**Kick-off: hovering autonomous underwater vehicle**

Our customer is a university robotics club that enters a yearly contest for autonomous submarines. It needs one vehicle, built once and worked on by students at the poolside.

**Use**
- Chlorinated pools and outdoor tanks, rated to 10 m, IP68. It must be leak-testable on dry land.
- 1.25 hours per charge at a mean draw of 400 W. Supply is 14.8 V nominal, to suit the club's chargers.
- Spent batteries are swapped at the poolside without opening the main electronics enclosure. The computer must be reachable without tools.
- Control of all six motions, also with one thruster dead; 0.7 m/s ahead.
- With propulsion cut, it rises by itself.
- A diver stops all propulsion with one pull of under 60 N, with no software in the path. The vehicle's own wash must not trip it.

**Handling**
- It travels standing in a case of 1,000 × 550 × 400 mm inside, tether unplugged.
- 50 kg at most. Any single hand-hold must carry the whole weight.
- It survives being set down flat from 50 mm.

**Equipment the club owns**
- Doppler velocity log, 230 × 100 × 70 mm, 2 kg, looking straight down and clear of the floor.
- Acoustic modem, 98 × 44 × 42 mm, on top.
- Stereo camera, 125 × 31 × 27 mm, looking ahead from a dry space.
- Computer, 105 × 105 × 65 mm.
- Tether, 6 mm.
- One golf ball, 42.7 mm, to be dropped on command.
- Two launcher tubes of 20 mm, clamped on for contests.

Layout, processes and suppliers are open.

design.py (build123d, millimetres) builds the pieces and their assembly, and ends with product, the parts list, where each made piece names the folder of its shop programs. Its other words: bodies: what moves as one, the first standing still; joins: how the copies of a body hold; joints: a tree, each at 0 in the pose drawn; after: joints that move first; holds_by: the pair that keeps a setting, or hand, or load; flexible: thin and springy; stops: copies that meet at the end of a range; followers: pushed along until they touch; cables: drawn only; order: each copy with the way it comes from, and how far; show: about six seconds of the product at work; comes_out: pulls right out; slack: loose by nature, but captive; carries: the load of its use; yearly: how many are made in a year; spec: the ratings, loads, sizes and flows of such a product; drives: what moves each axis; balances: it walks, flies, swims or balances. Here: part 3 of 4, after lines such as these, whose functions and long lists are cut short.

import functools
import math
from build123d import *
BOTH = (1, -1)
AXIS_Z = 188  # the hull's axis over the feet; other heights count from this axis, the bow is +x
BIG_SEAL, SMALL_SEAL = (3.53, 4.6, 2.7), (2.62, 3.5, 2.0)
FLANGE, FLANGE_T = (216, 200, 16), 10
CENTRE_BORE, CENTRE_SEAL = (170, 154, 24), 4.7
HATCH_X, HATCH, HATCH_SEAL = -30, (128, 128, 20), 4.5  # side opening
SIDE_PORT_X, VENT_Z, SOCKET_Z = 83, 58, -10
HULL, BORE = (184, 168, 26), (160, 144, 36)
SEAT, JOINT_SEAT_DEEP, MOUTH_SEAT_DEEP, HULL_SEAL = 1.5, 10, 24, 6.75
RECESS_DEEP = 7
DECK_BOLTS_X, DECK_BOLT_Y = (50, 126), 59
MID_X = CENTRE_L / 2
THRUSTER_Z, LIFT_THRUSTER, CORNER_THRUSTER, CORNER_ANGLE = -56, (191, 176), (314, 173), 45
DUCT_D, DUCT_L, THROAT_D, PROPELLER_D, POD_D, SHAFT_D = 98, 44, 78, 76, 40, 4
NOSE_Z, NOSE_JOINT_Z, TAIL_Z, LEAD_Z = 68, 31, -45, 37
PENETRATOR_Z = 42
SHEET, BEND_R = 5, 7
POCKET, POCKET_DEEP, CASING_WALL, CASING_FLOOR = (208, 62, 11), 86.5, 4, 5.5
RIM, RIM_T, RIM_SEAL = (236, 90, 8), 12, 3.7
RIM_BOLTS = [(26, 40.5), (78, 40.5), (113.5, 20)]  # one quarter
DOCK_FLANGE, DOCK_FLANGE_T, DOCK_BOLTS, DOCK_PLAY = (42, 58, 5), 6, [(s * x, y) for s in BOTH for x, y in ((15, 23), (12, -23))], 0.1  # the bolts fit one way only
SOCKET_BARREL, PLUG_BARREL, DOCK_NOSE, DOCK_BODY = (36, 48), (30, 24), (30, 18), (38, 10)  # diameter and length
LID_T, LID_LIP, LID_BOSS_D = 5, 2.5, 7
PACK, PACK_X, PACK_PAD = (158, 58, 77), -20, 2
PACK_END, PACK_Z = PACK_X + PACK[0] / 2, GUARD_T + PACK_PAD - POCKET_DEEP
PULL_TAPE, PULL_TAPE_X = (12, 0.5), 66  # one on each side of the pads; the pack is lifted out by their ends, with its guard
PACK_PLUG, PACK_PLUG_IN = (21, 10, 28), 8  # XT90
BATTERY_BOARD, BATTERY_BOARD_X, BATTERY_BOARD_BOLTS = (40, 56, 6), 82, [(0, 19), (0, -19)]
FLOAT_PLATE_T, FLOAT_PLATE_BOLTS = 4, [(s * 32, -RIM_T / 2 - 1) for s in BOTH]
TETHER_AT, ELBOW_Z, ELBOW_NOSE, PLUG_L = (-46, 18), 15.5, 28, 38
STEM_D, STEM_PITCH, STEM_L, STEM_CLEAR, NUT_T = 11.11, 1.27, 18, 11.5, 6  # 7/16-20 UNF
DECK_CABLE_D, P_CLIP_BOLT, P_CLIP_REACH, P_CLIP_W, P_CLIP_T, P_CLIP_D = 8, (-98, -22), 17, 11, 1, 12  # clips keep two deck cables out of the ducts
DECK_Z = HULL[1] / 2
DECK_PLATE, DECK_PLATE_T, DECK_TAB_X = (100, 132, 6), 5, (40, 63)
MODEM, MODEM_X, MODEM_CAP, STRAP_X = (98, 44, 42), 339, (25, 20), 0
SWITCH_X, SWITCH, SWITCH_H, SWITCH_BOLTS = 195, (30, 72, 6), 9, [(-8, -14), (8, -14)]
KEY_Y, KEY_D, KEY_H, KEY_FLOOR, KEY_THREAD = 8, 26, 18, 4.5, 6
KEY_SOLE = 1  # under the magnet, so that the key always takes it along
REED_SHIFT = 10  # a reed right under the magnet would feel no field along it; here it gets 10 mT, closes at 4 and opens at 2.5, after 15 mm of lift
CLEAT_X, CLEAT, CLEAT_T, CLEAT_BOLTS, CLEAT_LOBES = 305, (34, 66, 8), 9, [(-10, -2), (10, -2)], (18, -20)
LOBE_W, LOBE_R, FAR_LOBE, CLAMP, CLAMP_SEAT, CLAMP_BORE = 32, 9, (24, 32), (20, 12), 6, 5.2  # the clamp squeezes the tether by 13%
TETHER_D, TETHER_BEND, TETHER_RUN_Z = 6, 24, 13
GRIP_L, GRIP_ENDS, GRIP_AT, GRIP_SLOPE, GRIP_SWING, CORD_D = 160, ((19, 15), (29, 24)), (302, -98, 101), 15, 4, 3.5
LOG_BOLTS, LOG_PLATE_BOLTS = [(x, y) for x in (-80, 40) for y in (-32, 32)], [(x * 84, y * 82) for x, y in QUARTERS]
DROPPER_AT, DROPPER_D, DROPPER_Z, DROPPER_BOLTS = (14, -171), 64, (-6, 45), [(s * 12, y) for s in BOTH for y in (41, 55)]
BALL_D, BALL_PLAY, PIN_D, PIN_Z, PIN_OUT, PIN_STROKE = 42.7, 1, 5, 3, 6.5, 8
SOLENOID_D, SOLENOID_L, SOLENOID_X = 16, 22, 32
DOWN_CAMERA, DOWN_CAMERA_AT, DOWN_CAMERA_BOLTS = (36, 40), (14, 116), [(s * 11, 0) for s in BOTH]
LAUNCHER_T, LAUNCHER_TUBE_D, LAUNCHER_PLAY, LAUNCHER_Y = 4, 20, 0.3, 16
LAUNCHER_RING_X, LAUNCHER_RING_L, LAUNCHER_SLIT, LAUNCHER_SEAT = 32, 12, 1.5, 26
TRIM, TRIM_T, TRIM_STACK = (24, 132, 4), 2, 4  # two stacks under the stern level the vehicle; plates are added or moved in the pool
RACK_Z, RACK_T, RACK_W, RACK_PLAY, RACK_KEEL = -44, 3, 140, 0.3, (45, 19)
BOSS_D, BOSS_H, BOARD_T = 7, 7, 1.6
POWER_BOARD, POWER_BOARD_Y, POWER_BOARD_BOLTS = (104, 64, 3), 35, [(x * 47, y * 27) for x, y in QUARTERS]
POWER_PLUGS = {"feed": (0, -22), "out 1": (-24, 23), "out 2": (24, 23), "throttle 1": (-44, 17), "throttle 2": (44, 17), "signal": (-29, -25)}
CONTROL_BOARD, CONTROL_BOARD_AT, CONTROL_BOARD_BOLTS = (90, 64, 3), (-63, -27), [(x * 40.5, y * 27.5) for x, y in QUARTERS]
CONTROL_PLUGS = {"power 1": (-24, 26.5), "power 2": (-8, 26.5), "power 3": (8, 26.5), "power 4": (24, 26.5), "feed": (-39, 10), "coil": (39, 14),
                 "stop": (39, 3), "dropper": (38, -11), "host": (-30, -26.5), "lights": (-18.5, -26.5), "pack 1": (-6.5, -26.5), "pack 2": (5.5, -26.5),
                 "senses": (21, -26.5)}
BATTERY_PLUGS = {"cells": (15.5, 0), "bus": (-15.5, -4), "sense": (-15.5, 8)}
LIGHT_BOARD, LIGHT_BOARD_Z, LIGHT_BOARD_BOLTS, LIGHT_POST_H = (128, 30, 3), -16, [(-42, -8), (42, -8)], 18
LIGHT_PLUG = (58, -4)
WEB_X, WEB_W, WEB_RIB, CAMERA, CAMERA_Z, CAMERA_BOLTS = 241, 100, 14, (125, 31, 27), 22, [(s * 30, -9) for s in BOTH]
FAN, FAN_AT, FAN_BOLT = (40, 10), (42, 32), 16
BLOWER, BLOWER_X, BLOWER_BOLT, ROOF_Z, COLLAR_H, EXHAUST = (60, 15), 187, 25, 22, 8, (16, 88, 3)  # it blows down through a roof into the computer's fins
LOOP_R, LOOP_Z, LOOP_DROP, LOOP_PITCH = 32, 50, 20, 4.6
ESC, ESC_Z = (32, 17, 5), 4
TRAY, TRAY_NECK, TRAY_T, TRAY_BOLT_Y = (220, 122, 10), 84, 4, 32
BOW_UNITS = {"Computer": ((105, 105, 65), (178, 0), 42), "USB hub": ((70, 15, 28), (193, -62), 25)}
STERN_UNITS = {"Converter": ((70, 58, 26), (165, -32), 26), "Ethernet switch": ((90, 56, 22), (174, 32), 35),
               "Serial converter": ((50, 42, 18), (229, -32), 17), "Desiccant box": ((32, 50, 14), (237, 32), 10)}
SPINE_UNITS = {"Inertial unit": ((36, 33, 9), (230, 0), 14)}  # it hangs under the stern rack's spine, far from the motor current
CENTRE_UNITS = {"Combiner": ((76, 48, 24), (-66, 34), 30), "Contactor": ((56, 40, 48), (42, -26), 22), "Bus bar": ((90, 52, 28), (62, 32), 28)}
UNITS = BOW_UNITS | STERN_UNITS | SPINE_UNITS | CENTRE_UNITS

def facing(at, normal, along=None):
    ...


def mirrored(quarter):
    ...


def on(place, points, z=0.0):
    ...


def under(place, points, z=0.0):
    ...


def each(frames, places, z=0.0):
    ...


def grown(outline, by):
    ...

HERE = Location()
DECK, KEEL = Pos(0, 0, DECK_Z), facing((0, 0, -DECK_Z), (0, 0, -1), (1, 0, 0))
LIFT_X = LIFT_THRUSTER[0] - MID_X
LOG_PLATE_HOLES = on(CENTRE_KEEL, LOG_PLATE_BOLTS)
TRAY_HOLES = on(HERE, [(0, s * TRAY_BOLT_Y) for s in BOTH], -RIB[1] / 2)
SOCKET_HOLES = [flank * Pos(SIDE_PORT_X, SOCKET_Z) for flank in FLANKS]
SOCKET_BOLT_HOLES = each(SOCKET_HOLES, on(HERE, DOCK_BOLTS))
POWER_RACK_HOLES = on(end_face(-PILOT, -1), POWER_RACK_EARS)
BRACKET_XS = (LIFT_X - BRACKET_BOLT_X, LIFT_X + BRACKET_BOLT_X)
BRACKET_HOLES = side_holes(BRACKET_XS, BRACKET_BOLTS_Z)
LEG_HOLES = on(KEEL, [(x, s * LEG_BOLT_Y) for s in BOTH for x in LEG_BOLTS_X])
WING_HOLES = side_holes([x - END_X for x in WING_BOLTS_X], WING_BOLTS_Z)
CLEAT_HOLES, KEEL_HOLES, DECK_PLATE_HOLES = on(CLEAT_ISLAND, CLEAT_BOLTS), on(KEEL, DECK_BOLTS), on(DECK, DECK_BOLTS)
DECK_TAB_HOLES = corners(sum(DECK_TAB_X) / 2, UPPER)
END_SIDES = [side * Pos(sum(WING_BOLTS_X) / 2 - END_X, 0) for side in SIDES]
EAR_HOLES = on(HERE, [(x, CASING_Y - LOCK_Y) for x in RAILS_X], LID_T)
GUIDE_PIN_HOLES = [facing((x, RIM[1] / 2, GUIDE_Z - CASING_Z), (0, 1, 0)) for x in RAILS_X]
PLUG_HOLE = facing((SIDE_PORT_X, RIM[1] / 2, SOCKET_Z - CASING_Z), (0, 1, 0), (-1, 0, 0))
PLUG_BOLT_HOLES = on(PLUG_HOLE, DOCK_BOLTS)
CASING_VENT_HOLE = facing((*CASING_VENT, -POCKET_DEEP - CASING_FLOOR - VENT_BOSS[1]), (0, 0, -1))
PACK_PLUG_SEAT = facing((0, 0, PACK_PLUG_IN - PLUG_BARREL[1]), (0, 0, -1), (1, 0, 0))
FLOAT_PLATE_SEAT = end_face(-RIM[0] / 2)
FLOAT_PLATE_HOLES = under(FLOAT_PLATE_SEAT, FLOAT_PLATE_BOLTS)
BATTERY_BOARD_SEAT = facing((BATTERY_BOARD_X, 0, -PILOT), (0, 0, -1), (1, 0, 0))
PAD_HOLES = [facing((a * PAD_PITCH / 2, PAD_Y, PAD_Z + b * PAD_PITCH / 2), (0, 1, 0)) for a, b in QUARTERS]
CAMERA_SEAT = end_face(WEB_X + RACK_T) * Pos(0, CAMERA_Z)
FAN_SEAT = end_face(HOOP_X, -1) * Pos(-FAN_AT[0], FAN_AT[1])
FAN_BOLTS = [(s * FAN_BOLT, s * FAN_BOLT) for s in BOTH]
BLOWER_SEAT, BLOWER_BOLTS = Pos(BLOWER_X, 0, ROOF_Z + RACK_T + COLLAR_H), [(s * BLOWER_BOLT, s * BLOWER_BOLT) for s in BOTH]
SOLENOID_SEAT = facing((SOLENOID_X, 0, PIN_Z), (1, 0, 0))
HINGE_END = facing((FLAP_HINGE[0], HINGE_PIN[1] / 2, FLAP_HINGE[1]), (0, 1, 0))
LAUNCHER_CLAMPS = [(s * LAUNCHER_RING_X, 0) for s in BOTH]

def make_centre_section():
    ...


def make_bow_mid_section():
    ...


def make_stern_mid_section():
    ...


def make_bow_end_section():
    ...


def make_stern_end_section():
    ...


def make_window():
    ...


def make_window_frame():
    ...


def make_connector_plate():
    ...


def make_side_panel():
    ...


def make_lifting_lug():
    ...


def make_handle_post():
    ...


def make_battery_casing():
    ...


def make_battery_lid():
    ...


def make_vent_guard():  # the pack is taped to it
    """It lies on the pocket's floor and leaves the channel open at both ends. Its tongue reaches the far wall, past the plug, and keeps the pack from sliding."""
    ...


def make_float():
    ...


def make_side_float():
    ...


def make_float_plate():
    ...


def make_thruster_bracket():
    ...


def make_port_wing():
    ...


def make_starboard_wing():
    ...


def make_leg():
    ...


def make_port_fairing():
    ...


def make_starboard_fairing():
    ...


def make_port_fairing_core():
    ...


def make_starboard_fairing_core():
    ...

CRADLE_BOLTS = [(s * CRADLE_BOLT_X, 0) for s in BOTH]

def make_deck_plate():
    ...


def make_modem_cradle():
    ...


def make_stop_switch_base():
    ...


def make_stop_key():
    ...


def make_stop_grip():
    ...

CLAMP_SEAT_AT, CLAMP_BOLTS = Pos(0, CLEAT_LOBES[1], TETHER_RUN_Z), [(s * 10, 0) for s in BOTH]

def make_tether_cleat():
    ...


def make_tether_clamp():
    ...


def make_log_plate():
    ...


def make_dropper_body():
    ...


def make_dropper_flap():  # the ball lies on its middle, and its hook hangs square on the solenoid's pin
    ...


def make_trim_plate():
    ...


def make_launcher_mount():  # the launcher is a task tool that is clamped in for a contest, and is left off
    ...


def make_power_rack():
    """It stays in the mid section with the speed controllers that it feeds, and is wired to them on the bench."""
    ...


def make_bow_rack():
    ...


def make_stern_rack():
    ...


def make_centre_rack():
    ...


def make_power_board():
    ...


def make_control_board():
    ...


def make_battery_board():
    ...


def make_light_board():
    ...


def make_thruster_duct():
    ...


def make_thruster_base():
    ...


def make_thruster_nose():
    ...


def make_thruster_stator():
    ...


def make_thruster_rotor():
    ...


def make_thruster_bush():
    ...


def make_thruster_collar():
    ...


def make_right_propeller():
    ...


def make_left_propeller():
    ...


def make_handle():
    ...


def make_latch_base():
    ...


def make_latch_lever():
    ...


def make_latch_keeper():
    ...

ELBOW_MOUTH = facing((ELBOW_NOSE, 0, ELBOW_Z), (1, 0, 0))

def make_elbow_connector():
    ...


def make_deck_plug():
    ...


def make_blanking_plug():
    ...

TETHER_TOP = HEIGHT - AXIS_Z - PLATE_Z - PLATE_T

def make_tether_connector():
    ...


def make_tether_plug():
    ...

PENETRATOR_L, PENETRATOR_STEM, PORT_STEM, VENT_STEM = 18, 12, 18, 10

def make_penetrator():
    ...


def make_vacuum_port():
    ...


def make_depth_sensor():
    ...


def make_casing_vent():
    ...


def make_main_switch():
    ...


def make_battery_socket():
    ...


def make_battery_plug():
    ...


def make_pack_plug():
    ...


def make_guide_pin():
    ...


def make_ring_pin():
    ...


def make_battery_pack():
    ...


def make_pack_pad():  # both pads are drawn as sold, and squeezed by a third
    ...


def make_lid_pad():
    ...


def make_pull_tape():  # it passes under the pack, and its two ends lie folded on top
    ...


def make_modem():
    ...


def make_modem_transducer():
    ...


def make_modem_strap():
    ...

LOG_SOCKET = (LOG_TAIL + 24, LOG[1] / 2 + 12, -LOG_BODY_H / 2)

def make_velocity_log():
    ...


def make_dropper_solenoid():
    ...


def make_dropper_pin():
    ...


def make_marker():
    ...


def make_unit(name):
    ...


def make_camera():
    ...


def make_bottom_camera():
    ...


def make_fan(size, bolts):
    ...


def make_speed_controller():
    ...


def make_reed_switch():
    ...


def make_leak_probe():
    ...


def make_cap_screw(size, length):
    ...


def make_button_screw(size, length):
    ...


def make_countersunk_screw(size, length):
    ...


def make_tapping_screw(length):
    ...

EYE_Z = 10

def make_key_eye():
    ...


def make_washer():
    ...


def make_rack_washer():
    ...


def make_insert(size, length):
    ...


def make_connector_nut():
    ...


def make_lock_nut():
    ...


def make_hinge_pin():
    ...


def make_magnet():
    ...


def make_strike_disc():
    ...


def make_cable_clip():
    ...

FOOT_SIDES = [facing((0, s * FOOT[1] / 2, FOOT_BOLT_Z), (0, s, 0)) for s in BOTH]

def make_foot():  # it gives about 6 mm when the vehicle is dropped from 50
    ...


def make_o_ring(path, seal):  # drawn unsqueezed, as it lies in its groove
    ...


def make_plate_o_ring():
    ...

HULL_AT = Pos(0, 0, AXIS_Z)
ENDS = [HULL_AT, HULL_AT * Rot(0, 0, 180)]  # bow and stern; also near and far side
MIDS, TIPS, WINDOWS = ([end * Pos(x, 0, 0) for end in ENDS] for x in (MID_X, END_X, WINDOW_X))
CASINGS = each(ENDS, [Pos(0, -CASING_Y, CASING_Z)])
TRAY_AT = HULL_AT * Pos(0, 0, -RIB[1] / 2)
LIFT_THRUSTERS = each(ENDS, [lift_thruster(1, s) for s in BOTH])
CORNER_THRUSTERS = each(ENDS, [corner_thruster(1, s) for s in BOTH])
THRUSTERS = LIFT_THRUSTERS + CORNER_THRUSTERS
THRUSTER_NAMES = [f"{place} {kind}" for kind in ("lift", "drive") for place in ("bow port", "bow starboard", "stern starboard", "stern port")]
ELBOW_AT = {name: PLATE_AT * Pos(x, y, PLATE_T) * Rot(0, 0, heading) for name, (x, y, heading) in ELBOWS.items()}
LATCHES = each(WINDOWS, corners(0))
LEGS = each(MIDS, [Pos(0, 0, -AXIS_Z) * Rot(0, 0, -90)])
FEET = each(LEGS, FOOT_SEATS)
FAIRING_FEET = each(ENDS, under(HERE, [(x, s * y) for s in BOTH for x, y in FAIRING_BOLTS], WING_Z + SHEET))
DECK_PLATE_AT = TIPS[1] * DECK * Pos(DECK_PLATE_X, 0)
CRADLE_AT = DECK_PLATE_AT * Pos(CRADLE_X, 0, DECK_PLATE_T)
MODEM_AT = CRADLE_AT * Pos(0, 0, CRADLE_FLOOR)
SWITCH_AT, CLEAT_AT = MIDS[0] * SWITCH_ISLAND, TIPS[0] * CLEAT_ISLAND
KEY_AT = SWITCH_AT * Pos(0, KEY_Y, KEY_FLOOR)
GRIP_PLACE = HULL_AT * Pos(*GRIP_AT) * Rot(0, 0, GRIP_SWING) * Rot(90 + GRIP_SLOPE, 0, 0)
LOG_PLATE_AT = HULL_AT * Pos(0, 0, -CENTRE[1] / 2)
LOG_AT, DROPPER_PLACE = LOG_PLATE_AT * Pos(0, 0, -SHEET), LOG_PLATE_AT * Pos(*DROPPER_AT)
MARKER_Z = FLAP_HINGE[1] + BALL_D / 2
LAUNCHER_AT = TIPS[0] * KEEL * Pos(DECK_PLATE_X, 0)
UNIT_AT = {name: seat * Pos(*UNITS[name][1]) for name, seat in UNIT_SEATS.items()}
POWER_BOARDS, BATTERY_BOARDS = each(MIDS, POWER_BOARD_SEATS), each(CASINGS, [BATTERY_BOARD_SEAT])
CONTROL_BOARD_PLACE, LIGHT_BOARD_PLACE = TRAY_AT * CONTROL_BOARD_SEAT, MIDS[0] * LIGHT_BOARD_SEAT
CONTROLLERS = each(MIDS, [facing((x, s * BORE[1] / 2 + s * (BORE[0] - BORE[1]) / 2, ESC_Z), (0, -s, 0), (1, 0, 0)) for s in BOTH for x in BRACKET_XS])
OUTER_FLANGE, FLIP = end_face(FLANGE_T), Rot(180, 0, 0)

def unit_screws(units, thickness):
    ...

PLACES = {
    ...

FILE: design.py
    "Battery socket": each([HULL_AT], SOCKET_HOLES), "Socket screw": each([HULL_AT], SOCKET_BOLT_HOLES, DOCK_FLANGE_T),
    "Battery casing": CASINGS, "Battery lid": CASINGS, "Lid screw": each(CASINGS, on(HERE, mirrored(RIM_BOLTS), LID_T)),
    "Battery plug": each(CASINGS, [PLUG_HOLE]), "Plug screw": each(CASINGS, PLUG_BOLT_HOLES, DOCK_FLANGE_T), "Guide pin": each(CASINGS, GUIDE_PIN_HOLES),
    "Casing vent": each(CASINGS, [CASING_VENT_HOLE]),
    "Vent guard": each(CASINGS, [HERE], -POCKET_DEEP), "Pack pad": each(CASINGS, [Pos(PACK_X, 0, PACK_Z - PACK_PAD)]), "Lid pad": each(CASINGS, [Pos(PACK_X, 0, 0) * FLIP]),
    "Battery pack": each(CASINGS, [Pos(PACK_X, 0, PACK_Z)]), "Pack plug": each(CASINGS, [PLUG_HOLE * PACK_PLUG_SEAT]),
    "Pull tape": each(CASINGS, [Pos(PACK_X + s * PULL_TAPE_X, 0, PACK_Z) for s in BOTH]),
    "Battery board": BATTERY_BOARDS, "Battery board screw": each(BATTERY_BOARDS, on(HERE, BATTERY_BOARD_BOLTS, BOARD_T)),
    "Ring pin": each(CASINGS, EAR_HOLES), "Side float": each(TIPS, END_SIDES, -RECESS_DEEP),
    "Float": CASINGS, "Float plate": each(CASINGS, [FLOAT_PLATE_SEAT], -FLOAT_PLATE_T), "Float plate screw": each(CASINGS, FLOAT_PLATE_HOLES, FLOAT_PLATE_T),
    **{f"Thruster {part}": THRUSTERS for part in ("duct", "base", "nose", "stator", "rotor", "collar")},
    "Thruster bush": each(THRUSTERS, [FLIP, Pos(0, 0, 25)]),
    "Right propeller": [THRUSTERS[k] for k in (0, 2, 4, 6)], "Left propeller": [THRUSTERS[k] for k in (1, 3, 5, 7)],
    "Thruster screw, locking patch": each(THRUSTERS, PAD_HOLES, SHEET),
    "Thruster bracket": each(MIDS, [Pos(LIFT_X, s * HULL[0] / 2, 0) * Rot(0, 0, 90 - 90 * s) for s in BOTH]), "Bracket screw, thread lock": each(MIDS, BRACKET_HOLES, SHEET),
    "Port wing": ENDS, "Starboard wing": ENDS, "Wing screw, thread lock": each(TIPS, WING_HOLES, SHEET),
    "Port fairing": ENDS, "Starboard fairing": ENDS, "Port fairing core": ENDS, "Starboard fairing core": ENDS,
    "Fairing insert": FAIRING_FEET, "Fairing screw": each(FAIRING_FEET, [HERE], SHEET),
    "Leg": LEGS, "Leg screw": each(MIDS, LEG_HOLES, SHEET), "Rubber foot": FEET, "Foot screw": each(FEET, FOOT_SIDES[:1]), "Foot nut": each(FEET, FOOT_SIDES[1:]),
    "Deck plate": [DECK_PLATE_AT], "Deck plate screw": each(TIPS[1:], DECK_PLATE_HOLES + DECK_TAB_HOLES, DECK_PLATE_T),
    "Modem cradle": [CRADLE_AT], "Cradle insert": under(CRADLE_AT, CRADLE_BOLTS), "Cradle screw": under(CRADLE_AT, CRADLE_BOLTS, -DECK_PLATE_T),
    "Modem": [MODEM_AT], "Modem transducer": [MODEM_AT], "Modem strap": [CRADLE_AT * Pos(STRAP_X, 0, 0)],
    "Stop switch base": [SWITCH_AT], "Stop switch screw": on(SWITCH_AT, SWITCH_BOLTS, SWITCH_H), "Strike disc": [KEY_AT * FLIP], "Magnet": [KEY_AT * Pos(0, 0, KEY_SOLE)],
    "Stop key": [KEY_AT], "Key insert": [KEY_AT * Pos(0, 0, KEY_H)], "Key eye": [KEY_AT * Pos(0, 0, KEY_H)], "Stop grip": [GRIP_PLACE],
    "Tether cleat": [CLEAT_AT], "Cleat screw": on(CLEAT_AT, CLEAT_BOLTS, CLEAT_T),
    "Cleat insert": on(CLEAT_AT * CLAMP_SEAT_AT, CLAMP_BOLTS), "Tether clamp": [CLEAT_AT * CLAMP_SEAT_AT], "Clamp screw": on(CLEAT_AT * CLAMP_SEAT_AT, CLAMP_BOLTS, CLAMP_SEAT),
    "Log plate": [LOG_PLATE_AT], "Log plate screw": each([HULL_AT], LOG_PLATE_HOLES, SHEET), "Velocity log": [LOG_AT], "Log screw": on(LOG_PLATE_AT, LOG_BOLTS),
    "Dropper body": [DROPPER_PLACE], "Dropper insert": under(DROPPER_PLACE, DROPPER_BOLTS), "Dropper screw": under(DROPPER_PLACE, DROPPER_BOLTS, -SHEET),

    "Dropper solenoid": [DROPPER_PLACE * SOLENOID_SEAT], "Dropper pin": [DROPPER_PLACE * SOLENOID_SEAT], "Marker": [DROPPER_PLACE * Pos(0, 0, MARKER_Z)],
    "Dropper flap": [DROPPER_PLACE], "Hinge pin": [DROPPER_PLACE * HINGE_END * FLIP],
    "Bottom camera": [LOG_AT * Pos(*DOWN_CAMERA_AT)], "Bottom camera screw": on(LOG_PLATE_AT * Pos(*DOWN_CAMERA_AT), DOWN_CAMERA_BOLTS),
    "Launcher mount": [LAUNCHER_AT], "Launcher screw": each(TIPS[:1], KEEL_HOLES, LAUNCHER_T),
    "Launcher insert": under(LAUNCHER_AT, LAUNCHER_CLAMPS), "Tube clamp screw": on(LAUNCHER_AT, LAUNCHER_CLAMPS, LAUNCHER_SEAT),
    "Trim plate": [TIPS[1] * KEEL * Pos(x, 0, k * TRIM_T) for k in range(TRIM_STACK) for x in DECK_BOLTS_X], "Trim screw": each(TIPS[1:], KEEL_HOLES, TRIM_STACK * TRIM_T),
    "Bow rack": MIDS[:1], "Stern rack": MIDS[1:], "Centre rack": [TRAY_AT], "Power rack": MIDS, "Power rack screw": each(MIDS, POWER_RACK_HOLES, RACK_T),
    "Rack washer": each([HULL_AT], TRAY_HOLES, TRAY_T), "Rack screw": each([HULL_AT], TRAY_HOLES, TRAY_T + 0.5),
    **{name: [place] for name, place in UNIT_AT.items()},
    "Bow unit screw": unit_screws(BOW_UNITS, RACK_T) + under(MIDS[0] * CAMERA_SEAT, CAMERA_BOLTS, -RACK_T),
    "Stern unit screw": unit_screws(STERN_UNITS | SPINE_UNITS, RACK_T), "Centre unit screw": unit_screws(CENTRE_UNITS, TRAY_T),
    "Camera": [MIDS[0] * CAMERA_SEAT], "Fan": [MIDS[1] * FAN_SEAT], "Fan screw": on(MIDS[1] * FAN_SEAT, FAN_BOLTS, FAN[1]),
    "Computer fan": [MIDS[0] * BLOWER_SEAT], "Computer fan screw": on(MIDS[0] * BLOWER_SEAT, BLOWER_BOLTS, BLOWER[1]),
    "Power board": POWER_BOARDS, "Power board screw": each(POWER_BOARDS, on(HERE, POWER_BOARD_BOLTS, BOARD_T)),
    "Control board": [CONTROL_BOARD_PLACE], "Control board screw": on(CONTROL_BOARD_PLACE, CONTROL_BOARD_BOLTS, BOARD_T),
    "Light board": [LIGHT_BOARD_PLACE], "Light board screw": on(LIGHT_BOARD_PLACE, LIGHT_BOARD_BOLTS, BOARD_T),
    "Speed controller": CONTROLLERS, "Reed switch": under(HULL_AT, [(SWITCH_X - REED_SHIFT, KEY_Y)], BORE[1] / 2), "Leak probe": each(MIDS, [Pos(44, 0, -BORE[1] / 2)]),
}


def placed(name, piece):
    return [place * piece for place in PLACES[name]]


if __name__ == "__main__":
    assembly = Compound(children=[
        *placed("Centre section", make_centre_section()),  # Centre section
        *placed("Bow mid section", make_bow_mid_section()),  # Bow mid section
        *placed("Stern mid section", make_stern_mid_section()),  # Stern mid section
        *placed("Bow end section", make_bow_end_section()),  # Bow end section
        *placed("Stern end section", make_stern_end_section()),  # Stern end section
        *placed("Window", make_window()),  # Window
        *placed("Window frame", make_window_frame()),  # Window frame
        *placed("Connector plate", make_connector_plate()),  # Connector plate
        *placed("Side panel", make_side_panel()),  # Side panel
        *placed("Flange O-ring", make_o_ring(grown(CENTRE_BORE, CENTRE_SEAL), BIG_SEAL)),  # Flange O-ring
        *placed("Joint O-ring", make_o_ring(grown(BORE, HULL_SEAL), BIG_SEAL)),  # Joint O-ring
        *placed("Window O-ring", make_o_ring(grown(BORE, HULL_SEAL), BIG_SEAL)),  # Window O-ring
        *placed("Panel O-ring", make_o_ring(grown(HATCH, HATCH_SEAL), SMALL_SEAL)),  # Panel O-ring
        *placed("Plate O-ring", make_plate_o_ring()),  # Plate O-ring
        *placed("Lid O-ring", make_o_ring(grown(POCKET, RIM_SEAL), SMALL_SEAL)),  # Lid O-ring
        *placed("Cable clip", make_cable_clip()),  # Cable clip
        *placed("Flange screw", make_cap_screw(5, 20)),  # Flange screw
        *placed("Lifting lug", make_lifting_lug()),  # Lifting lug
        *placed("Lifting screw", make_cap_screw(5, 25)),  # Lifting screw
        *placed("Lug screw", make_cap_screw(4, 20)),  # Lug screw
        *placed("Plate washer", make_washer()),  # Plate washer
        *placed("Plate screw", make_cap_screw(6, 20)),  # Plate screw
        *placed("Panel screw", make_countersunk_screw(4, 12)),  # Panel screw
        *placed("Latch base", make_latch_base()),  # Latch base
        *placed("Latch lever", make_latch_lever()),  # Latch lever
        *placed("Latch screw", make_button_screw(4, 10)),  # Latch screw
        *placed("Latch keeper", make_latch_keeper()),  # Latch keeper
        *placed("Keeper screw", make_button_screw(4, 12)),  # Keeper screw
        *placed("Handle", make_handle()),  # Handle
        *placed("Handle post", make_handle_post()),  # Handle post
        *placed("Handle screw", make_button_screw(5, 40)),  # Handle screw
        *placed("Elbow connector", make_elbow_connector()),  # Elbow connector
        *placed("Connector nut", make_connector_nut()),  # Connector nut
        *placed("Deck plug", make_deck_plug()),  # Deck plug
        *placed("Blanking plug", make_blanking_plug()),  # Blanking plug
        *placed("Tether connector", make_tether_connector()),  # Tether connector
        *placed("Tether plug", make_tether_plug()),  # Tether plug
        *placed("Penetrator", make_penetrator()),  # Penetrator
        *placed("Vacuum port", make_vacuum_port()),  # Vacuum port
        *placed("Depth sensor", make_depth_sensor()),  # Depth sensor
        *placed("Main switch", make_main_switch()),  # Main switch
        *placed("Battery socket", make_battery_socket()),  # Battery socket
        *placed("Socket screw", make_button_screw(4, 12)),  # Socket screw
        *placed("Battery casing", make_battery_casing()),  # Battery casing
        *placed("Battery lid", make_battery_lid()),  # Battery lid
        *placed("Lid screw", make_countersunk_screw(3, 10)),  # Lid screw
        *placed("Battery plug", make_battery_plug()),  # Battery plug
        *placed("Plug screw", make_button_screw(4, 12)),  # Plug screw
        *placed("Guide pin", make_guide_pin()),  # Guide pin
        *placed("Casing vent", make_casing_vent()),  # Casing vent
        *placed("Vent guard", make_vent_guard()),  # Vent guard
        *placed("Pack pad", make_pack_pad()),  # Pack pad
        *placed("Lid pad", make_lid_pad()),  # Lid pad
        *placed("Battery pack", make_battery_pack()),  # Battery pack
        *placed("Pack plug", make_pack_plug()),  # Pack plug
        *placed("Pull tape", make_pull_tape()),  # Pull tape
        *placed("Battery board", make_battery_board()),  # Battery board
        *placed("Battery board screw", make_button_screw(3, 6)),  # Battery board screw
        *placed("Ring pin", make_ring_pin()),  # Ring pin
        *placed("Side float", make_side_float()),  # Side float
        *placed("Float", make_float()),  # Float
        *placed("Float plate", make_float_plate()),  # Float plate
        *placed("Float plate screw", make_button_screw(4, 10)),  # Float plate screw
        *placed("Thruster duct", make_thruster_duct()),  # Thruster duct
        *placed("Thruster base", make_thruster_base()),  # Thruster base
        *placed("Thruster nose", make_thruster_nose()),  # Thruster nose
        *placed("Thruster stator", make_thruster_stator()),  # Thruster stator
        *placed("Thruster rotor", make_thruster_rotor()),  # Thruster rotor
        *placed("Thruster collar", make_thruster_collar()),  # Thruster collar
        *placed("Thruster bush", make_thruster_bush()),  # Thruster bush
        *placed("Right propeller", make_right_propeller()),  # Right propeller
        *placed("Left propeller", make_left_propeller()),  # Left propeller
        *placed("Thruster screw, locking patch", make_button_screw(3, 10)),  # Thruster screw, locking patch
        *placed("Thruster bracket", make_thruster_bracket()),  # Thruster bracket
        *placed("Bracket screw, thread lock", make_button_screw(5, 12)),  # Bracket screw, thread lock
        *placed("Port wing", make_port_wing()),  # Port wing
        *placed("Starboard wing", make_starboard_wing()),  # Starboard wing
        *placed("Wing screw, thread lock", make_button_screw(5, 12)),  # Wing screw, thread lock
        *placed("Port fairing", make_port_fairing()),  # Port fairing
        *placed("Starboard fairing", make_starboard_fairing()),  # Starboard fairing
        *placed("Port fairing core", make_port_fairing_core()),  # Port fairing core
        *placed("Starboard fairing core", make_starboard_fairing_core()),  # Starboard fairing core
        *placed("Fairing insert", make_insert(4, 6)),  # Fairing insert
        *placed("Fairing screw", make_button_screw(4, 12)),  # Fairing screw
        *placed("Leg", make_leg()),  # Leg
        *placed("Leg screw", make_button_screw(5, 12)),  # Leg screw
        *placed("Rubber foot", make_foot()),  # Rubber foot
        *placed("Foot screw", make_button_screw(4, 25)),  # Foot screw
        *placed("Foot nut", make_lock_nut()),  # Foot nut
        *placed("Deck plate", make_deck_plate()),  # Deck plate
        *placed("Deck plate screw", make_button_screw(4, 12)),  # Deck plate screw
        *placed("Modem cradle", make_modem_cradle()),  # Modem cradle
        *placed("Cradle insert", make_insert(4, 6)),  # Cradle insert
        *placed("Cradle screw", make_button_screw(4, 10)),  # Cradle screw
        *placed("Modem", make_modem()),  # Modem
        *placed("Modem transducer", make_modem_transducer()),  # Modem transducer
        *placed("Modem strap", make_modem_strap()),  # Modem strap
        *placed("Stop switch base", make_stop_switch_base()),  # Stop switch base
        *placed("Stop switch screw", make_button_screw(4, 16)),  # Stop switch screw
        *placed("Strike disc", make_strike_disc()),  # Strike disc
        *placed("Magnet", make_magnet()),  # Magnet
        *placed("Stop key", make_stop_key()),  # Stop key
        *placed("Key insert", make_insert(5, KEY_THREAD)),  # Key insert
        *placed("Key eye", make_key_eye()),  # Key eye
        *placed("Stop grip", make_stop_grip()),  # Stop grip
        *placed("Tether cleat", make_tether_cleat()),  # Tether cleat
        *placed("Cleat screw", make_button_screw(4, 16)),  # Cleat screw
        *placed("Cleat insert", make_insert(4, 6)),  # Cleat insert
        *placed("Tether clamp", make_tether_clamp()),  # Tether clamp
        *placed("Clamp screw", make_button_screw(4, 12)),  # Clamp screw
        *placed("Log plate", make_log_plate()),  # Log plate
        *placed("Log plate screw", make_button_screw(5, 12)),  # Log plate screw
        *placed("Velocity log", make_velocity_log()),  # Velocity log
        *placed("Log screw", make_button_screw(5, 12)),  # Log screw
        *placed("Dropper body", make_dropper_body()),  # Dropper body
        *placed("Dropper insert", make_insert(4, 6)),  # Dropper insert
        *placed("Dropper screw", make_button_screw(4, 12)),  # Dropper screw
        *placed("Dropper solenoid", make_dropper_solenoid()),  # Dropper solenoid
        *placed("Dropper pin", make_dropper_pin()),  # Dropper pin
        *placed("Dropper flap", make_dropper_flap()),  # Dropper flap
        *placed("Hinge pin", make_hinge_pin()),  # Hinge pin
        *placed("Marker", make_marker()),  # Marker
        *placed("Bottom camera", make_bottom_camera()),  # Bottom camera
        *placed("Bottom camera screw", make_button_screw(4, 12)),  # Bottom camera screw
        *placed("Launcher mount", make_launcher_mount()),  # Launcher mount
        *placed("Launcher screw", make_button_screw(4, 10)),  # Launcher screw
        *placed("Launcher insert", make_insert(4, 6)),  # Launcher insert
        *placed("Tube clamp screw", make_button_screw(4, 25)),  # Tube clamp screw
        *placed("Trim plate", make_trim_plate()),  # Trim plate
        *placed("Trim screw", make_button_screw(4, 14)),  # Trim screw
        *placed("Bow rack", make_bow_rack()),  # Bow rack
        *placed("Stern rack", make_stern_rack()),  # Stern rack
        *placed("Centre rack", make_centre_rack()),  # Centre rack
        *placed("Power rack", make_power_rack()),  # Power rack
        *placed("Power rack screw", make_button_screw(4, 10)),  # Power rack screw
        *placed("Rack washer", make_rack_washer()),  # Rack washer
        *placed("Rack screw", make_button_screw(4, 12)),  # Rack screw
        *placed("Computer", make_unit("Computer")),  # Computer
        *placed("USB hub", make_unit("USB hub")),  # USB hub
        *placed("Converter", make_unit("Converter")),  # Converter
        *placed("Ethernet switch", make_unit("Ethernet switch")),  # Ethernet switch
        *placed("Serial converter", make_unit("Serial converter")),  # Serial converter
        *placed("Desiccant box", make_unit("Desiccant box")),  # Desiccant box
        *placed("Inertial unit", make_unit("Inertial unit")),  # Inertial unit
        *placed("Combiner", make_unit("Combiner")),  # Combiner
        *placed("Contactor", make_unit("Contactor")),  # Contactor
        *placed("Bus bar", make_unit("Bus bar")),  # Bus bar
        *placed("Bow unit screw", make_button_screw(3, 8)),  # Bow unit screw
        *placed("Stern unit screw", make_button_screw(3, 8)),  # Stern unit screw
        *placed("Centre unit screw", make_button_screw(3, 8)),  # Centre unit screw
        *placed("Camera", make_camera()),  # Camera
        *placed("Fan", make_fan(FAN, FAN_BOLTS)),  # Fan
        *placed("Fan screw", make_tapping_screw(16)),  # Fan screw
        *placed("Computer fan", make_fan(BLOWER, BLOWER_BOLTS)),  # Computer fan
        *placed("Computer fan screw", make_tapping_screw(22)),  # Computer fan screw
        *placed("Power board", make_power_board()),  # Power board
        *placed("Power board screw", make_tapping_screw(9.5)),  # Power board screw
        *placed("Control board", make_control_board()),  # Control board
        *placed("Control board screw", make_tapping_screw(9.5)),  # Control board screw
        *placed("Light board", make_light_board()),  # Light board
        *placed("Light board screw", make_tapping_screw(9.5)),  # Light board screw
        *placed("Speed controller", make_speed_controller()),  # Speed controller
        *placed("Reed switch", make_reed_switch()),  # Reed switch
        *placed("Leak probe", make_leak_probe()),  # Leak probe
    ])


# ---------------------------------------------------------------- cables

def xyz(vector):
    return [round(v, 3) for v in vector]


def way_out(place):
    return (place * Pos(0, 0, 1)).position - place.position


def cable(d, finish, start, end, via=(), frame=HULL_AT, bodies=("hull", "hull")):
    """From one terminal, along its z, through points of the frame to another. Three more numbers give a point its heading."""
    points = [start.position, *((frame * Pos(*p[:3])).position for p in via), end.position]
    ways = [way_out(start), *(way_out(frame * facing((0, 0, 0), p[3:])) if p[3:] else ((b - a).normalized() + (c - b).normalized()).normalized()
                              for p, a, b, c in zip(via, points, points[1:], points[2:])), -way_out(end)]
    on_body = [bodies[0], *["hull"] * len(via), bodies[1]]
    return {"d": d, "finish": finish, "through": [[name, xyz(p), xyz(way)] for name, p, way in zip(on_body, points, ways)]}


def harness(d, finish, start, end, z, *lane):
    """A lead inside the hull: it rises from its terminals to a lane, whose points lie at height z unless they have their own."""
    lane = [p if p[2:] else (*p, z) for p in lane]
    nearest = [Vector(*p[:3]) for p in (lane[0], lane[-1])] if lane else [Vector(p.position.X, p.position.Y, z) for p in (end, start)]
    ends = []
    for terminal, there in zip((start, end), nearest):
        here = Vector(terminal.position.X, terminal.position.Y, there.Z)
        rise = abs(there.Z + AXIS_Z - terminal.position.Z)
        reach = min(max(rise, 4 * d), (there - here).length * (0.6 if lane else 0.45))
        ends.append([tuple(here + (there - here).normalized() * reach)] if abs(way_out(terminal).Z) > 0.9 else [])
    return cable(d, finish, start, end, [*ends[0], *lane, *ends[1]])


def loop(end, slot, outward=True):
    """The service loop of one lead: a turn over the power boards of the bow (1) or stern (-1), on its way to or from that end's rack."""
    r, z = LOOP_R + (slot % 3 - 1) * LOOP_PITCH, LOOP_Z - slot // 3 * LOOP_PITCH
    turn = [(LIFT_THRUSTER[0] + r * math.sin(a), -r * math.cos(a), z - LOOP_DROP * a / math.tau, math.cos(a), math.sin(a)) for a in (k * math.tau / 6 for k in range(7))]
    way = 1 if outward else -1
    return [(end * x, end * y, z, way * end * dx, way * end * dy, 0) for x, y, z, dx, dy in [(MID_X + FLANGE_T, -r, z, 1, 0), *turn][::way]]


def twin(lead, across):
    """The plus and minus wires of a heavy lead, side by side; at its start they lie apart the way "across"."""
    side, last, stops = Vector(across).normalized() * (lead["d"] / 2 + 0.2), Vector(lead["through"][0][2]), []
    for body, at, way in lead["through"]:
        side -= (last + Vector(way)) * side.dot(Vector(way)) / (1 + last.dot(Vector(way)))
        last = Vector(way)
        stops.append((body, Vector(at), side, way))
    return [{**lead, "finish": colour, "through": [[body, xyz(at + side * s), way] for body, at, side, way in stops]} for colour, s in zip((RED, BLACK), BOTH)]


def top_of(name, x=0, y=0):
    return UNIT_AT[name] * Pos(x, y, UNITS[name][0][2])


def back_of(name, y, z):
    return UNIT_AT[name] * facing((-UNITS[name][0][0] / 2, y, z), (-1, 0, 0))


def control(plug):
    return CONTROL_BOARD_PLACE * Pos(*CONTROL_PLUGS[plug], BOARD_T)


def power(k, plug):
    return POWER_BOARDS[k] * Pos(*POWER_PLUGS[plug], BOARD_T)


def inside(place, stem, x=0):
    return place * Pos(x, 0, -stem) * FLIP


def plug_tail(name):
    return ELBOW_AT[name] * ELBOW_MOUTH * Pos(0, 0, PLUG_L)


def free(at, way):
    return HULL_AT * facing(at, way)


BLACK, RED, GREY, BLUE = "black rubber", "red plastic", "grey plastic", "blue plastic"
PACK_WIRE_D, MAIN_WIRE_D, FEED_WIRE_D = 6.3, 8.5, 4.5  # silicone wire of 8, 6 and 12 AWG
SIGNAL_PINS = 10  # off the battery connector's axis
PACK_LEADS = {"power": (20, -13), "cells": (14, -34), "sense": (-22, -24)}  # y and z on the pack's end
PENETRATORS, SOCKETS = PLACES["Penetrator"], PLACES["Battery socket"]
WHIP, COUPLING, SPLICE, TAPE = (-39, 18, 193), (4, 18, 241), (104, 18, 298), (156, 18, 300)
CLEAT_IN = (CLEAT_X, CLEAT_LOBES[0] + 3, DECK_Z + TETHER_RUN_Z + TETHER_BEND)
CLEAT_OUT = (CLEAT_X, CLEAT_LOBES[0] + 3 - TETHER_BEND, DECK_Z + TETHER_RUN_Z)


def through_clip(end):
    y, z = P_CLIP_BOLT
    return [(end * (MID_X + FLANGE_T + P_CLIP_D / 2), end * (y - P_CLIP_REACH), z + s * P_CLIP_W / 2, 0, 0, -1) for s in BOTH]


def thruster_leads():
    leads = []
    for k, (end, s) in enumerate((end, s) for end in ENDS for s in BOTH):
        for n, (thruster, via) in enumerate(((LIFT_THRUSTERS[k], [(188, s * 138, -10), (169, s * 129, 32)]),
                                             (CORNER_THRUSTERS[k], [(280, s * 191, -16), (236, s * 157, -13), (219, s * 136, 28)]))):
            gland, esc, x = PENETRATORS[2 * k + n], CONTROLLERS[2 * k + n], MID_X + BRACKET_XS[n]
            channel = 1 + (n if s > 0 else 1 - n)
            leads += [cable(6, BLACK, thruster * facing((0, POD_D / 2, LEAD_Z), (0, 1, 0)), gland * Pos(0, 0, PENETRATOR_L), via, end),
                      cable(4, BLUE, inside(gland, PENETRATOR_STEM), esc * Pos(-8, 0, ESC[2]), [(x - 4, s * 58, (PENETRATOR_Z + ESC_Z) / 2)], end),
                      *twin(cable(3.4, RED, esc * Pos(4, 0, ESC[2]), power(k, f"out {channel}")), (1, 0, 0)),
                      cable(2, GREY, esc * Pos(12, -5, ESC[2]), power(k, f"throttle {channel}"))]
    return leads


def laid(d, finish, start, end, frame, *moves):
    """A lead that is laid move by move in a frame: a length runs straight on, and a radius with a heading makes a quarter turn."""
    at, way, via = start.position, way_out(start), []
    for move in moves:
        if isinstance(move, tuple):
            r, to = move[0], Vector(move[1])
            via += [(*(at + way * r * math.sin(a) + to * r * (1 - math.cos(a))), *(way * math.cos(a) + to * math.sin(a))) for a in (math.pi / 6, math.pi / 3)]
            at, way = at + (way + to) * r, to
        else:
            at += way * move
        via.append((*at, *way))
    return cable(d, finish, frame * start, frame * end, via, frame)


def casing_leads():
    """The heavy leads reach 50 mm out through the plug's seat, and are plugged to its back there. Each of the board's leads hangs in a bight,
    so that the lid lifts 100 mm, or lies upside down beside the casing, with all three plugged in."""
    pack = {name: facing((PACK_END, *at), (1, 0, 0)) for name, at in PACK_LEADS.items()}
    board = {name: BATTERY_BOARD_SEAT * Pos(*at, BOARD_T) for name, at in BATTERY_PLUGS.items()}
    fore, aft, inward, outward, up, down = (1, 0, 0), (-1, 0, 0), (0, 1, 0), (0, -1, 0), (0, 0, 1), (0, 0, -1)
    power_r, bight_r = (PACK_LEADS["power"][1] - PLUG_HOLE.position.Z) / 2, 7
    leads = []
    for casing, s in zip(CASINGS, BOTH):
        leads += [*twin(laid(PACK_WIRE_D, RED, pack["power"], PLUG_HOLE * PACK_PLUG_SEAT * Pos(0, 0, PACK_PLUG[2]), casing,
                             (SIDE_PORT_X - PACK_END, outward), (power_r, down), (power_r, inward)), (0, s, 0)),
                  laid(2, GREY, pack["cells"], board["cells"], casing, board["cells"].position.X - PACK_END - bight_r, (bight_r, down), 24, (bight_r, outward), (bight_r, up)),
                  laid(2, GREY, pack["sense"], board["sense"], casing, (board["sense"].position.X - PACK_END, down), 36, (bight_r, inward), (bight_r, up)),
                  laid(2, GREY, inside(PLUG_HOLE * Pos(0, -SIGNAL_PINS), PLUG_BARREL[1]), board["bus"], casing,
                       (9, down), (9, fore), (bight_r, outward), 22, (9, aft), 14, (9, inward), 12, (9, up))]
    return leads


# Battery rail, 14.8 V, 2 x 60 A lasting: each pack (with its own protection) -> battery plug and socket -> combiner (fuses, ideal diodes, on/off switches).
#   Off the vehicle a pack is charged in its closed casing, through the same plug (16.8 V, 8 A at most); its board bleeds 75 mA from each cell over 4.2 V.
#   The main switch turns the combiner on, and with it all rails; its third position tells the control board to start the mission.
# Motor rail, 14.8 V, 192 A for seconds: combiner -> contactor -> bus bar (a 50 A fuse for each feed) -> four power boards (48 A each, a 30 A fuse and a shunt
#   for each thruster) -> eight speed controllers (30 A, each with a throttle lead) -> penetrators -> thrusters (24 A each; no brake, no encoder).
#   The minus returns by the bus bar. Its 3 A fuse feeds the dropper (0.8 A), whose minus the control board switches.
# The combiner's 15 A outlet feeds the converter and the control board (3 A fuse).
# Stop loop, 14.8 V, 0.4 A: control board -> reed switch under the stop key -> contactor coil. Pulling the key or breaking a wire cuts the motor rail,
#   and so all nine drives. The control board can open the coil's minus too, but can't bridge the reed.
# 12 V, 10 A: converter -> computer, Ethernet switch, velocity log, modem and fans.
# 5 V, 1 A: control board -> light board, leak probes and battery boards, of which only the balancers live on the cells.
# USB, 5 V: computer -> hub -> both cameras and the serial converter -> inertial unit, depth sensor, modem and the RS-485 bus (control, power, light and battery boards).
CABLES = [
    *thruster_leads(), *casing_leads(),
    cable(10, BLACK, plug_tail("modem"), MODEM_AT * facing((-MODEM[0] / 2 - 9, 0, MODEM[2] - 15), (-1, 0, 0)), [(-120, -13, 126), (-205, -2, 125)]),
    cable(DECK_CABLE_D, BLACK, plug_tail("log"), LOG_AT * facing(LOG_SOCKET, (0, 1, 0)),
          [(-108, 50, 127), (-146, 82, 133), (-174, 122, 116), (-184, 146, 86), (-172, 148, 54), (-147, 123, 20), *through_clip(-1), (-132, 112, -92)]),
    cable(DECK_CABLE_D, BLACK, plug_tail("dropper"), DROPPER_PLACE * facing((SOLENOID_X + SOLENOID_L - 4, SOLENOID_D / 2, PIN_Z), (0, 1, 0)),
          [(112, -93, 117), (146, -110, 104), (160, -118, 68), (144, -117, 18), *through_clip(1), (118, -117, -72), (80, -128, -90)]),
    cable(11, BLACK, PLACES["Tether plug"][0] * Pos(0, 0, TETHER_TOP), free(WHIP, (-0.4, 0, -0.9))),
    cable(8, "#8ee65a plastic", free(WHIP, (0.4, 0, 0.9)), free(COUPLING, (-0.86, 0, -0.5))),
    cable(14, BLACK, free(COUPLING, (0.86, 0, 0.5)), free(SPLICE, (-0.86, 0, -0.5))),
    cable(11, "white plastic", free(SPLICE, (0.86, 0, 0.5)), free(TAPE, (-0.95, 0, 0.3))),
    cable(TETHER_D, "light grey plastic", free(TAPE, (0.95, 0, -0.3)), free((408, -472, 70), (-0.5, 0.86, 0)),
          [(215, 18, 264), (263, 19, 200), (292, 21, 152), (*CLEAT_IN, 0, 0, -1), (*CLEAT_OUT, 0, -1, 0),
           (CLEAT_X, -CLEAT[1] / 2, DECK_Z + TETHER_RUN_Z, 0, -1, 0), (318, -120, 106), (328, -200, 94), (338, -262, 78), (354, -340, 70)]),
    cable(CORD_D, "white plastic", KEY_AT * facing((0, 0, KEY_H + EYE_Z), (1, 0, 0)), GRIP_PLACE * Pos(0, 0, 10) * FLIP, [(234, -16, 113), (284, -58, 116)], bodies=("stop key", "stop grip")),
    cable(CORD_D, "white plastic", GRIP_PLACE * Pos(0, 0, GRIP_L), GRIP_PLACE * Pos(-11.3, 0, 4), [(302, -264, 57, -1, 0, 0), (290, -250, 61, 0, 1, 0.3), (287, -160, 87)], bodies=("stop grip", "stop grip")),
    cable(5, BLACK, PLACES["Bottom camera"][0] * facing((-DOWN_CAMERA[0] / 2, 0, -12), (-1, 0, 0)), PENETRATORS[8] * Pos(0, 0, PENETRATOR_L),
          [(-56, 128, -106), (-83, 139, -76, 0, 0, 1)]),
    *twin(cable(PACK_WIRE_D, RED, inside(SOCKETS[0], SOCKET_BARREL[1]), top_of("Combiner", 14, -14), [(83, -33, 12, 0, 0, 1), (58, -28, 36, -1, 0.3, 0), (-26, 6, 22)]), (1, 0, 0)),
    *twin(cable(PACK_WIRE_D, RED, inside(SOCKETS[1], SOCKET_BARREL[1]), top_of("Combiner", -17, 0)), (1, 0, 0)),
    cable(MAIN_WIRE_D, RED, top_of("Combiner", 30, 4), top_of("Contactor", -16, 10), [(-5, 11, 28, 1, -0.9, 0)]),
    cable(MAIN_WIRE_D, RED, top_of("Contactor", 16, -6), top_of("Bus bar", -4, -6), [(58, -3, 22, 0, 1, 0)]),
    cable(MAIN_WIRE_D, BLACK, top_of("Bus bar", -14, -6), top_of("Combiner", 30, 15), [(4, 30, 20, -1, 0.2, 0)]),
    *[wire for k, (x, y, z, *lane) in enumerate(((34, 12, -2), (34, -6, -2), (-36, -14, 2, (-40, -8)), (-36, 12, 4, (-40, 14))))
      for wire in twin(harness(FEED_WIRE_D, RED, top_of("Bus bar", x, y), power(k, "feed"), z, *lane), (0, 1, 0))],
    cable(4, RED, top_of("Combiner", -34, -18), control("feed"), [(-101, -2, -14, 0, -1, 0)]),
    harness(3, RED, top_of("Bus bar", -22, -20), control("dropper"), 8),
    # From the stern rack to the centre section and on to the bow rack
    harness(4, RED, top_of("Converter", -24, 0), top_of("Combiner", -6, -18), 14, *loop(-1, 9, False)),
    harness(4, RED, top_of("Converter", -10, 14), back_of("Computer", -18, 36), 44, *loop(-1, 3, False), (0, 6), *loop(1, 3), (226, -22, 0)),
    harness(3, RED, top_of("Converter", 4, 22), inside(ELBOW_AT["modem"], STEM_L, 3), 0, *loop(-1, 0, False)),
    harness(3, RED, top_of("Converter", 4, 10), inside(ELBOW_AT["log"], STEM_L, -3.6), 0, *loop(-1, 1, False)),
    harness(4, BLUE, top_of("Ethernet switch", 20, -20), back_of("Computer", -8, 36), 44, (-290, 6, 14), *loop(-1, 4, False), (0, 0), *loop(1, 4), (226, -16, 4)),
    harness(4, BLUE, top_of("Ethernet switch", 6, -20), inside(PLACES["Tether connector"][0], STEM_L), 0, (-264, 8, 22), *loop(-1, 5, False)),
    harness(4, BLUE, top_of("Ethernet switch", 34, -20), inside(ELBOW_AT["log"], STEM_L), 0, (-290, 8, 26), *loop(-1, 2, False)),
    harness(3.5, GREY, top_of("Serial converter", 14, 10), top_of("USB hub", -14, 0), 38, *loop(-1, 6, False), (0, -6), *loop(1, 6), (246, -57, 10), (276, -59, 6)),
    harness(3, GREY, top_of("Serial converter", 0, -12), inside(PLACES["Depth sensor"][0], PORT_STEM + 6), 0, *loop(-1, 8, False), (0, -36, 34), (40, -56, 4), (66, -67, -46)),
    harness(3, GREY, top_of("Serial converter", -14, 12), inside(ELBOW_AT["modem"], STEM_L), 0, *loop(-1, 7, False)),
    harness(3, GREY, top_of("Serial converter", -14, -4), control("host"), 0, *loop(-1, 10, False), (-104, -8, 24)),
    harness(4, GREY, control("lights"), LIGHT_BOARD_PLACE * Pos(*LIGHT_PLUG) * FLIP, 40, (0, -20), *loop(1, 7), (226, 8, 10), (244, 55, -6), (276, 59, -14), (330, 59, -20)),

    harness(3.5, GREY, inside(PENETRATORS[8], PENETRATOR_STEM), top_of("USB hub", 2, 0), 44, (-83, 81, -58, 0, -1, 0), (-68, 67, -44), (-48, 60, -6), (0, 16), *loop(1, 5),
            (246, -55, 16), (276, -58, 12)),
    # On the end racks
    harness(3, RED, top_of("Converter", 14, 0), top_of("Ethernet switch", 4, 0), 6),
    cable(3, GREY, top_of("Serial converter", 0, 12), top_of("Inertial unit")),
    cable(3.5, GREY, back_of("USB hub", 2, 20), back_of("Computer", -34, 34), [(250, -60, -12, -1, 0, 0), (237, -47, -10, 0, 1, 0)]),
    cable(3.5, GREY, PLACES["Camera"][0] * Pos(-57, 0, 0) * FLIP, top_of("USB hub", 22, 0)),
    # In the centre and mid sections
    *[harness(3, GREY, control(f"power {4 - k}"), power(k, "signal"), 10 - 3 * k) for k in range(4)],
    harness(3, GREY, control("coil"), top_of("Contactor", -16, -12), 12),
    harness(3, GREY, control("stop"), PLACES["Reed switch"][0] * facing((-14, 0, 2.5), (-1, 0, 0)), 48, (30, -4), (104, KEY_Y, 66)),
    cable(4, GREY, control("dropper"), inside(ELBOW_AT["dropper"], STEM_L), [(-22, -36, 20), (18, -32, 46)]),
    cable(3, GREY, inside(PLACES["Main switch"][0], PORT_STEM, 2), top_of("Combiner", 4, 8), [(-78, 58, 42, 0.3, -0.6, -0.8)]),
    harness(2, GREY, inside(PLACES["Main switch"][0], PORT_STEM, -2), control("senses"), 0, (-74, 50, 52), (-52, -20, 20)),
    harness(3, GREY, control("pack 1"), inside(SOCKETS[0], SOCKET_BARREL[1], SIGNAL_PINS), 18, (0, -50), (72, -42, 22), (93, -40, 4)),
    harness(3, GREY, control("pack 2"), inside(SOCKETS[1], SOCKET_BARREL[1], SIGNAL_PINS), -8, (-90, 10)),
    *[cable(2, GREY, control("senses"), probe * facing((-10, 0, 1.5), (-1, 0, 0)), via)
      for probe, via in zip(PLACES["Leak probe"], ([(-26, -40, -26), (0, -2, -26), (18, 0, -32), (96, 0, -40), (119, 0, -56)], [(-56, -36, -26), (-100, -2, -34), (-119, 0, -56)]))],
    *[cable(2, colour, PLACES[fan][0] * facing((way * size[0] / 2, 3 * k, size[1] / 2), (way, 0, 0)), source * Pos(3 * k, 0, 0), [(x + 3 * k, y, z + 3 * k) for x, y, z in via])
      for fan, size, way, source, via in (("Computer fan", BLOWER, -1, back_of("Computer", 10, 38), [(248, 4, 38), (232, 8, 12)]),
                                          ("Fan", FAN, 1, top_of("Converter", -32, 16), [(-262, 0, 28), (-260, 13, 8)]))
      for k, colour in enumerate((RED, BLACK))],
]


# ---------------------------------------------------------------- order of assembly

def copies(name, which=None):
    return [f"{name}-{k + 1}" for k in (range(len(PLACES[name])) if which is None else which)]


def share(name, k, parts):
    """The numbers of the copies that belong to the k-th of several like groups."""
    count = len(PLACES[name]) // parts
    return range(k * count, (k + 1) * count)


def put(name, travel=30, which=None, way=(0, 0, 1)):
    """Steps that bring copies in against their own direction "way", one step for each direction."""
    steps = {}
    for k in range(len(PLACES[name])) if which is None else which:
        place = PLACES[name][k]
        steps.setdefault(tuple(xyz((place * Pos(*way)).position - place.position)), []).append(f"{name}-{k + 1}")
    return [{"put": names, "from": list(direction), "travel": travel} for direction, names in steps.items()]


def group(name, first, steps, way, travel):
    return [{"group": name, "steps": [{"put": first}, *steps]}, {"put": [f"@{name}"], "from": list(way), "travel": travel}]


def propeller_of(k):
    return f"{('Right', 'Left')[k % 2]} propeller-{k // 2 + 1}"


def turning_parts(k):
    return [f"Thruster rotor-{k + 1}", f"Thruster collar-{k + 1}", propeller_of(k)]


def thruster_on(k, bracket):
    """A thruster is screwed to its bracket on the bench."""
    parts = [f"Thruster {part}-{k + 1}" for part in ("duct", "base", "nose", "stator")] + copies("Thruster bush", share("Thruster bush", k, 8)) + turning_parts(k)
    steps = [{"put": [bracket], "from": xyz(way_out(THRUSTERS[k] * PAD_HOLES[0])), "travel": 40}, *put("Thruster screw, locking patch", 15, share("Thruster screw, locking patch", k, 8))]
    return group(THRUSTER_NAMES[k], parts, steps, (0, math.copysign(1, THRUSTERS[k].position.Y), 0), 150)


def loaded(units, screw):
    return [*(step for name in units for step in put(name, 90)), *put(screw, 35)]


def beside_hull(name, n, travel):
    """A screw that lies along the hull is brought in from the side first."""
    place = PLACES[name][n]
    return [{"put": copies(name, [n]), "path": [xyz(way_out(place) * travel), xyz(Vector(0, place.position.Y, place.position.Z - AXIS_Z).normalized() * 40)]}]


def hull_end(k):
    """A compartment is built and wired on the bench, where a straight driver reaches the lug screws through its flange."""
    end, x = ("Bow", "Stern")[k], (BOTH[k], 0, 0)
    mine = lambda name, travel=30: put(name, travel, share(name, k, 2))
    mine_aside = lambda name, travel: [step for n in share(name, k, 2) for step in beside_hull(name, n, travel)]
    on_bench = [*mine("Speed controller", 20), *mine("Leak probe", 20), *(put("Reed switch", 20) if k == 0 else []),
                *group(f"{end} power", [f"Power rack-{k + 1}"], [*mine("Power board", 40), *mine("Power board screw", 15)], (-BOTH[k], 0, 0), 140), *mine("Power rack screw", 15),
                *group(f"{end} end", [f"{end} end section-1"], [*mine("Joint O-ring", 10), *mine("Window O-ring", 10), *mine("Side float", 10)], x, 40),
                *mine_aside("Lug screw", 22)]
    return [*mine("Flange O-ring"), *group(f"{end} compartment", [f"{end} mid section-1"], on_bench, x, 40), *mine("Cable clip", 8), *mine_aside("Flange screw", 34),
            {"put": copies("Lifting lug", share("Lifting lug", k, 2)), "from": list(x), "travel": 20}, *mine_aside("Lifting screw", 27), *mine("Latch base"), *mine("Latch screw", 15)]


def rack_and_window(k):
    end, x = ("Bow", "Stern")[k], (BOTH[k], 0, 0)
    mine = lambda name, travel=30, way=(0, 0, 1): put(name, travel, share(name, k, 2), way)
    if k == 0:
        on_rack = [*put("Light board"), *put("Light board screw", 15), *put("Camera", 40), *put("Bow unit screw", 130, (4, 5)), *put("Computer", 120, way=(-1, 0, 0)),
                   *put("USB hub", 130), *put("Bow unit screw", 12, range(4)), *put("Computer fan", 110, way=(0, 1, 0)), *put("Computer fan screw", 40)]
    else:
        on_rack = [*(step for name, way in zip(STERN_UNITS, (-1, -1, 1, 1)) for step in put(name, 110, way=(way, 0, 0))), *put("Inertial unit", 100, way=(0, 1, 0)),
                   *put("Stern unit screw", 35), *put("Fan", 20), *put("Fan screw", 20)]
    on_window = [*mine("Window frame", 20, (1, 0, 0)), *mine("Latch keeper"), *mine("Keeper screw", 15)]
    return [*group(f"{end} electronics", [f"{end} rack-1"], on_rack, x, 160), *group(f"{end} window", [f"Window-{k + 1}"], on_window, x, 40),
            *({"put": [name], "path": [[1.5 * BOTH[k], 0, 0], xyz(way_out(LATCHES[n]) * 30)]} for n in share("Latch lever", k, 2) for name in copies("Latch lever", [n]))]


def battery(k):
    """The pack goes in on its guard. Its heavy leads are led out through the plug's seat and plugged on there; the board's are plugged in beside the open casing."""
    mine = lambda name, travel=30, way=(0, 0, 1): put(name, travel, share(name, k, 2), way)
    lid = group(f"lid {k + 1}", [f"Battery lid-{k + 1}"], [*mine("Battery board"), *mine("Battery board screw", 10), *mine("Lid pad", 10)], (0, 0, 1), 30)
    tapes = {"put": copies("Pull tape", share("Pull tape", k, 2)), "in_place": "wound"}
    pack = group(f"pack {k + 1}", [f"Battery pack-{k + 1}"], [tapes, *mine("Pack pad", 10, (0, 0, -1)), *mine("Vent guard", 10, (0, 0, -1))], (0, 0, 1), 95)
    plug = group(f"plug {k + 1}", [f"Battery plug-{k + 1}"], mine("Pack plug", 12), (0, BOTH[k], 0), 50)
    steps = [*mine("Guide pin", 12), *mine("Casing vent"), *pack, *plug, *mine("Plug screw", 15), *mine("Lid O-ring"), *lid, *mine("Lid screw", 15),
             *mine("Float", 250, (1, 0, 0)), *mine("Float plate", 20, (0, 0, -1)), *mine("Float plate screw", 15)]
    return group(f"battery {k + 1}", [f"Battery casing-{k + 1}"], steps, (0, -BOTH[k], 0), 130)


def fairing(k):
    side, n = ("Port", "Starboard")[k % 2], k // 2 + 1
    steps = [*put("Fairing insert", 10, share("Fairing insert", k, 4)), {"put": [f"{side} fairing core-{n}"], "in_place": "poured"}]
    return group(f"fairing {k + 1}", [f"{side} fairing-{n}"], steps, (0, 0, 1), 100)


ORDER = [
    {"put": ["Centre section-1"]},
    {"group": "centre electronics", "steps": [{"put": ["Centre rack-1"]}, *loaded(CENTRE_UNITS, "Centre unit screw"), *put("Control board"), *put("Control board screw", 15)]},
    {"put": ["@centre electronics"], "path": [[0, 0, 19], [MID_X + TRAY[0] / 2 + 10, 0, 0]]}, *put("Rack washer", 180), *put("Rack screw", 180),
    *hull_end(0), *hull_end(1),
    *put("Battery socket", 60), *put("Socket screw", 15), *put("Vacuum port"), *put("Main switch"), *put("Depth sensor"), *put("Penetrator", 20),
    *(step for k in range(2) for step in group(f"leg {k + 1}", [f"Leg-{k + 1}"], [*put("Rubber foot", 20, share("Rubber foot", k, 2), (0, 0, -1)),
                                               *put("Foot screw", 30, share("Foot screw", k, 2)), *put("Foot nut", 12, share("Foot nut", k, 2))], (0, 0, -1), 30)),
    *put("Leg screw", 15),
